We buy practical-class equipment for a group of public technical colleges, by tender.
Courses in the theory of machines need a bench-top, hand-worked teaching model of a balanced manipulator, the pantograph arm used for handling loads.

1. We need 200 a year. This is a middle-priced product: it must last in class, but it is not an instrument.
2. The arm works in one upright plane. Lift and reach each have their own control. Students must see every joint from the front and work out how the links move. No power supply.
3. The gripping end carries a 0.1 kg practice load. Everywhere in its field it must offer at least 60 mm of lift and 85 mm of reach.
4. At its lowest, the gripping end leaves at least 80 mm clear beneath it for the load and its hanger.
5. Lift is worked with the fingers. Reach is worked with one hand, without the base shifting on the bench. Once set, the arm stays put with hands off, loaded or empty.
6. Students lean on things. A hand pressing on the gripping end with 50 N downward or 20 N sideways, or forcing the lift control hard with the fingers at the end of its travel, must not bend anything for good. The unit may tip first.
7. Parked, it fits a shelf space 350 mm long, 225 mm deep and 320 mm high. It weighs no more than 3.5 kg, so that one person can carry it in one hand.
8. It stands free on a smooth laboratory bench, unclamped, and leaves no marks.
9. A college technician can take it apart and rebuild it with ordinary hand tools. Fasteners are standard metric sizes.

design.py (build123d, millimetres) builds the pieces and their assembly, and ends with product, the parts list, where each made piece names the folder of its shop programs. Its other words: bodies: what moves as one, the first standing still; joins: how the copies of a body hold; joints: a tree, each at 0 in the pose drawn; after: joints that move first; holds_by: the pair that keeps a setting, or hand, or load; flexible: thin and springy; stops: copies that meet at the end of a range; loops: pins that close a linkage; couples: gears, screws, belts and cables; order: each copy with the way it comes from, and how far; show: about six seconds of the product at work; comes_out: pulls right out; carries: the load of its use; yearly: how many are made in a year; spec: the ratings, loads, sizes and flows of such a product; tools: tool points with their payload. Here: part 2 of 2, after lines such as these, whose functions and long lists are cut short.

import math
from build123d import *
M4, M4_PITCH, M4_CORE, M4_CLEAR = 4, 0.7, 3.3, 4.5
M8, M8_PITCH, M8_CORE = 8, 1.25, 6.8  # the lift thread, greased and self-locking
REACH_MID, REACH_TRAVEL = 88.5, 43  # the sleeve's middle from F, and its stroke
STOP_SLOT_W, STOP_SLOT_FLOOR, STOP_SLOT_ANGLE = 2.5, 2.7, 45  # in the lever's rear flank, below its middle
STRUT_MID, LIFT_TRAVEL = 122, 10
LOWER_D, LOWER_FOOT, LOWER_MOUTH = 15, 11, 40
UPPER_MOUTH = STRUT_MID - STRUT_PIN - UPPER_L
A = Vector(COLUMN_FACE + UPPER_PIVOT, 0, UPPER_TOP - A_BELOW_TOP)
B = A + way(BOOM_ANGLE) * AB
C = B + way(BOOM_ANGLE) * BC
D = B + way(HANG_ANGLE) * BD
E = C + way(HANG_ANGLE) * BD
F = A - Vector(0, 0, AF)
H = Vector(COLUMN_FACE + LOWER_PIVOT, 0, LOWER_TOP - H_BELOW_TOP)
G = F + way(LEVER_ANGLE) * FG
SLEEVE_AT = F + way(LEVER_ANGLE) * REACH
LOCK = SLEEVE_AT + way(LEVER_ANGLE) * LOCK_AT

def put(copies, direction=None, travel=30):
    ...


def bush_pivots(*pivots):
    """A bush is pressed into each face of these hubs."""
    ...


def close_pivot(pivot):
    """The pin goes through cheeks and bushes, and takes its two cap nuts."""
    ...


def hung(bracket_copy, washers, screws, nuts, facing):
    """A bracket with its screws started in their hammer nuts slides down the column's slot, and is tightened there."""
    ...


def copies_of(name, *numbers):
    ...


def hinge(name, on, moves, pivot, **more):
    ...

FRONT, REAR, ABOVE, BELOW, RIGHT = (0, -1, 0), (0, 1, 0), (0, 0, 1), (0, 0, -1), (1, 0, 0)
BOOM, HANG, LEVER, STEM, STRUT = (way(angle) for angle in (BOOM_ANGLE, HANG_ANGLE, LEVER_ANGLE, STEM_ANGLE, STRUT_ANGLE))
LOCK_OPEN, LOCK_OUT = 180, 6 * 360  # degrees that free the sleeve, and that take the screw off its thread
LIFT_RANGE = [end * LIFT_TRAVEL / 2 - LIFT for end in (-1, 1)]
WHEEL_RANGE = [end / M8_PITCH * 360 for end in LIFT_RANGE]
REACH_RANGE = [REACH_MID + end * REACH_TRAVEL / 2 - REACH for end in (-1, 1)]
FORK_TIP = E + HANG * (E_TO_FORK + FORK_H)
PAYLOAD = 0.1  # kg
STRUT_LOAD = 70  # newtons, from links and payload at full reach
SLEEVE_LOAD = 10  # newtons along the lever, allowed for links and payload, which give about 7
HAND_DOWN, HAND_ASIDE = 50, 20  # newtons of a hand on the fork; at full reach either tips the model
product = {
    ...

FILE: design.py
    "joints": [  # the thumbwheel and the sleeve are worked by hand and have the stops; all pivots follow them
        hinge("strut H", "frame", "strut foot", H),
        {"name": "thumbwheel", "type": "hinge", "on": "strut foot", "moves": "spindle", "at": list(H + STRUT * LOWER_MOUTH), "axis": list(-STRUT), "range": WHEEL_RANGE},
        {"name": "lift", "type": "slide", "on": "strut foot", "moves": "strut head", "at": list(H + STRUT * UPPER_MOUTH), "axis": list(STRUT), "range": LIFT_RANGE},  # no slideway: the barrel rides on the spindle's self-locking thread
        hinge("lever F", "frame", "guide lever", F),
        {"name": "reach", "type": "slide", "on": "guide lever", "moves": "slider", "at": list(SLEEVE_AT), "axis": list(LEVER), "range": REACH_RANGE, "after": {"reach lock": LOCK_OPEN}, "holds_by": ["Lock tip-1", "Guide rod-1"]},
        {"name": "reach lock", "type": "screw", "on": "slider", "moves": "lock screw", "at": list(LOCK), "axis": REAR, "pitch": M4_PITCH, "range": [0, LOCK_OUT], "comes_out": True},
        hinge("boom A", "frame", "boom", A),
        hinge("links B", "boom", "flat links", B),
        hinge("parallel rod D", "flat links", "parallel rod", D),  # rod and links both turn on the pin in the slider's clevis
        hinge("hanging rod C", "boom", "hanging rod", C),
    ],
    "loops": [
        {"between": ["strut head", "guide lever"], "at": list(G), "axis": FRONT},
        {"between": ["slider", "flat links"], "at": list(D), "axis": FRONT},
        {"between": ["parallel rod", "hanging rod"], "at": list(E), "axis": FRONT},
    ],
    "couples": [{"follows": "lift", "drive": "thumbwheel", "ratio": M8_PITCH / 360, "between": ["Upper barrel-1", "Spindle-1"]}],
    "stops": [
        *[{"joint": "lift", "at": end, "between": ["Stop screw-1", "Spindle-1"]} for end in LIFT_RANGE],
        *[{"joint": "reach", "at": end, "between": ["Dog screw-2", "Guide rod-1"]} for end in REACH_RANGE],
    ],
    "tools": [{"on": "Fork-1", "at": list(FORK_TIP), "payload_kg": PAYLOAD}],
    "carries": [{"on": ["Fork-1"], "newtons": PAYLOAD * 10}],
    "order": [
        {"group": "strut foot", "steps": [put("End hub-1"), put("Lower barrel-1", STRUT)]},
        {"group": "bare lever", "steps": [put("Wide middle hub-1"), put("Lever stub-1", -LEVER), put("End hub-2", -LEVER), put("Guide rod-1", LEVER)]},
        {"group": "tee", "steps": [put("Sleeve-1"), put("Stem-1", STEM), put("Slider clevis-1", STEM)]},
        {"group": "bare strut head", "steps": [put("Upper barrel-1"), put("Strut clevis-1", STRUT)]},
        {"group": "bare boom", "steps": [put("Middle hub-1"), put("Boom rod-1", -BOOM), put("End hub-3", -BOOM), put("Long rod-1", BOOM), put("Clevis-1", BOOM)]},
        {"group": "bare parallel rod", "steps": [put("End hub-4"), put("Long rod-2", BOOM), put("Clevis-2", BOOM)]},
        {"group": "bare hanging rod", "steps": [put("Wide middle hub-2"), put("Hanger rod-1", -HANG), put("Wide end hub-1", -HANG), put("Fork rod-1", HANG), put("Fork-1", HANG)]},
        put("Base-1"), put(copies_of("Rubber foot", 1, 2, 3, 4), BELOW), put("Pinch label-1", ABOVE), put("Column-1", ABOVE), put("Foot screw-1", BELOW),
        *hung("Corner bracket-1", "Screw washer-1", "Corner screw-1", "Hammer nut-1", FRONT),
        *hung("Corner bracket-2", "Screw washer-2", "Corner screw-2", "Hammer nut-2", REAR),
        put(copies_of("Screw washer", 3, 4), ABOVE), put(copies_of("Corner screw", 3, 4), ABOVE),
        *hung("Lower bracket-1", copies_of("Web washer", 3, 4, 5), copies_of("Bracket screw", 3, 4, 5), copies_of("Hammer nut", 5, 6, 7), RIGHT),
        *hung("Upper bracket-1", copies_of("Web washer", 1, 2), copies_of("Bracket screw", 1, 2), copies_of("Hammer nut", 3, 4), RIGHT),
        put(copies_of("Bracket dowel", 1, 2, 3, 4), RIGHT, 80), put("Column cap-1", ABOVE),
        {"group": "strut", "steps": [
            {"group": "strut head", "steps": [put("Spindle-1"), put("Thumbwheel-1", -STRUT), put("Wheel screw-1", REAR), put("@bare strut head", STRUT, 40), put("Stop screw-1", REAR)]},
            put("@strut foot"), *bush_pivots("H"), put("Thrust washer-1", STRUT), put("@strut head", STRUT), put("Dog screw-1", REAR)]},
        put("@strut", RIGHT, 40), *close_pivot("H"),
        {"group": "lever", "steps": [
            {"group": "slider", "steps": [put("@tee"), put("Sleeve bush-1", -LEVER), put("Sleeve bush-2", LEVER)]},
            put("@bare lever"), *bush_pivots("F", "G"), put("@slider", LEVER, 60),
            put("Dog screw-2", Vector(REAR).rotate(Axis((0, 0, 0), LEVER), -STOP_SLOT_ANGLE)), put(["Lock screw-1", "Lock tip-1"], REAR)]},
        {"put": ["@lever"], "path": [[0, 0, 20], [50, 0, 0]]}, *close_pivot("F"), *close_pivot("G"),
        {"group": "parallel rod", "steps": [put("@bare parallel rod"), *bush_pivots("D")]},
        {"group": "boom", "steps": [put("@bare boom"), *bush_pivots("A", "B"), put("Flat link-2", REAR), put("Flat link-1", FRONT), *close_pivot("B")]},
        put("@boom", ABOVE, 40), *close_pivot("A"), put("@parallel rod", BOOM), *close_pivot("D"),
        {"group": "hanging rod", "steps": [put("@bare hanging rod"), *bush_pivots("C", "E")]},
        put("@hanging rod", BOOM, 40), *close_pivot("C"), *close_pivot("E"),
    ],
    "show": [
        {"move": {"reach lock": LOCK_OPEN}, "seconds": 0.4},
        *[{"move": {"thumbwheel": WHEEL_RANGE[high], "reach": REACH_RANGE[far]}, "seconds": seconds}
          for high, far, seconds in ((0, 1, 0.9), (1, 1, 1.4), (1, 0, 1), (0, 0, 1.4))],
        {"move": {"thumbwheel": 0, "reach": 0}, "seconds": 0.9},
        {"move": {"reach lock": 0}, "seconds": 0.4},
    ],
    "spec": {
        "grams": 3400,
        "size": [300, 200, None],
        "work": [{"drive": "thumbwheel", "by": "finger", "out": "lift", "travel": LIFT_TRAVEL, "newtons": STRUT_LOAD},
                 {"drive": "reach", "by": "hand", "out": "reach", "travel": REACH_TRAVEL, "newtons": SLEEVE_LOAD}],
        "loads": [{"on": "Fork-1", "newtons": push, "way": list(direction), "at": list(FORK_TIP)} for push, direction in ((HAND_DOWN, BELOW), (HAND_ASIDE, REAR))],
    },
}
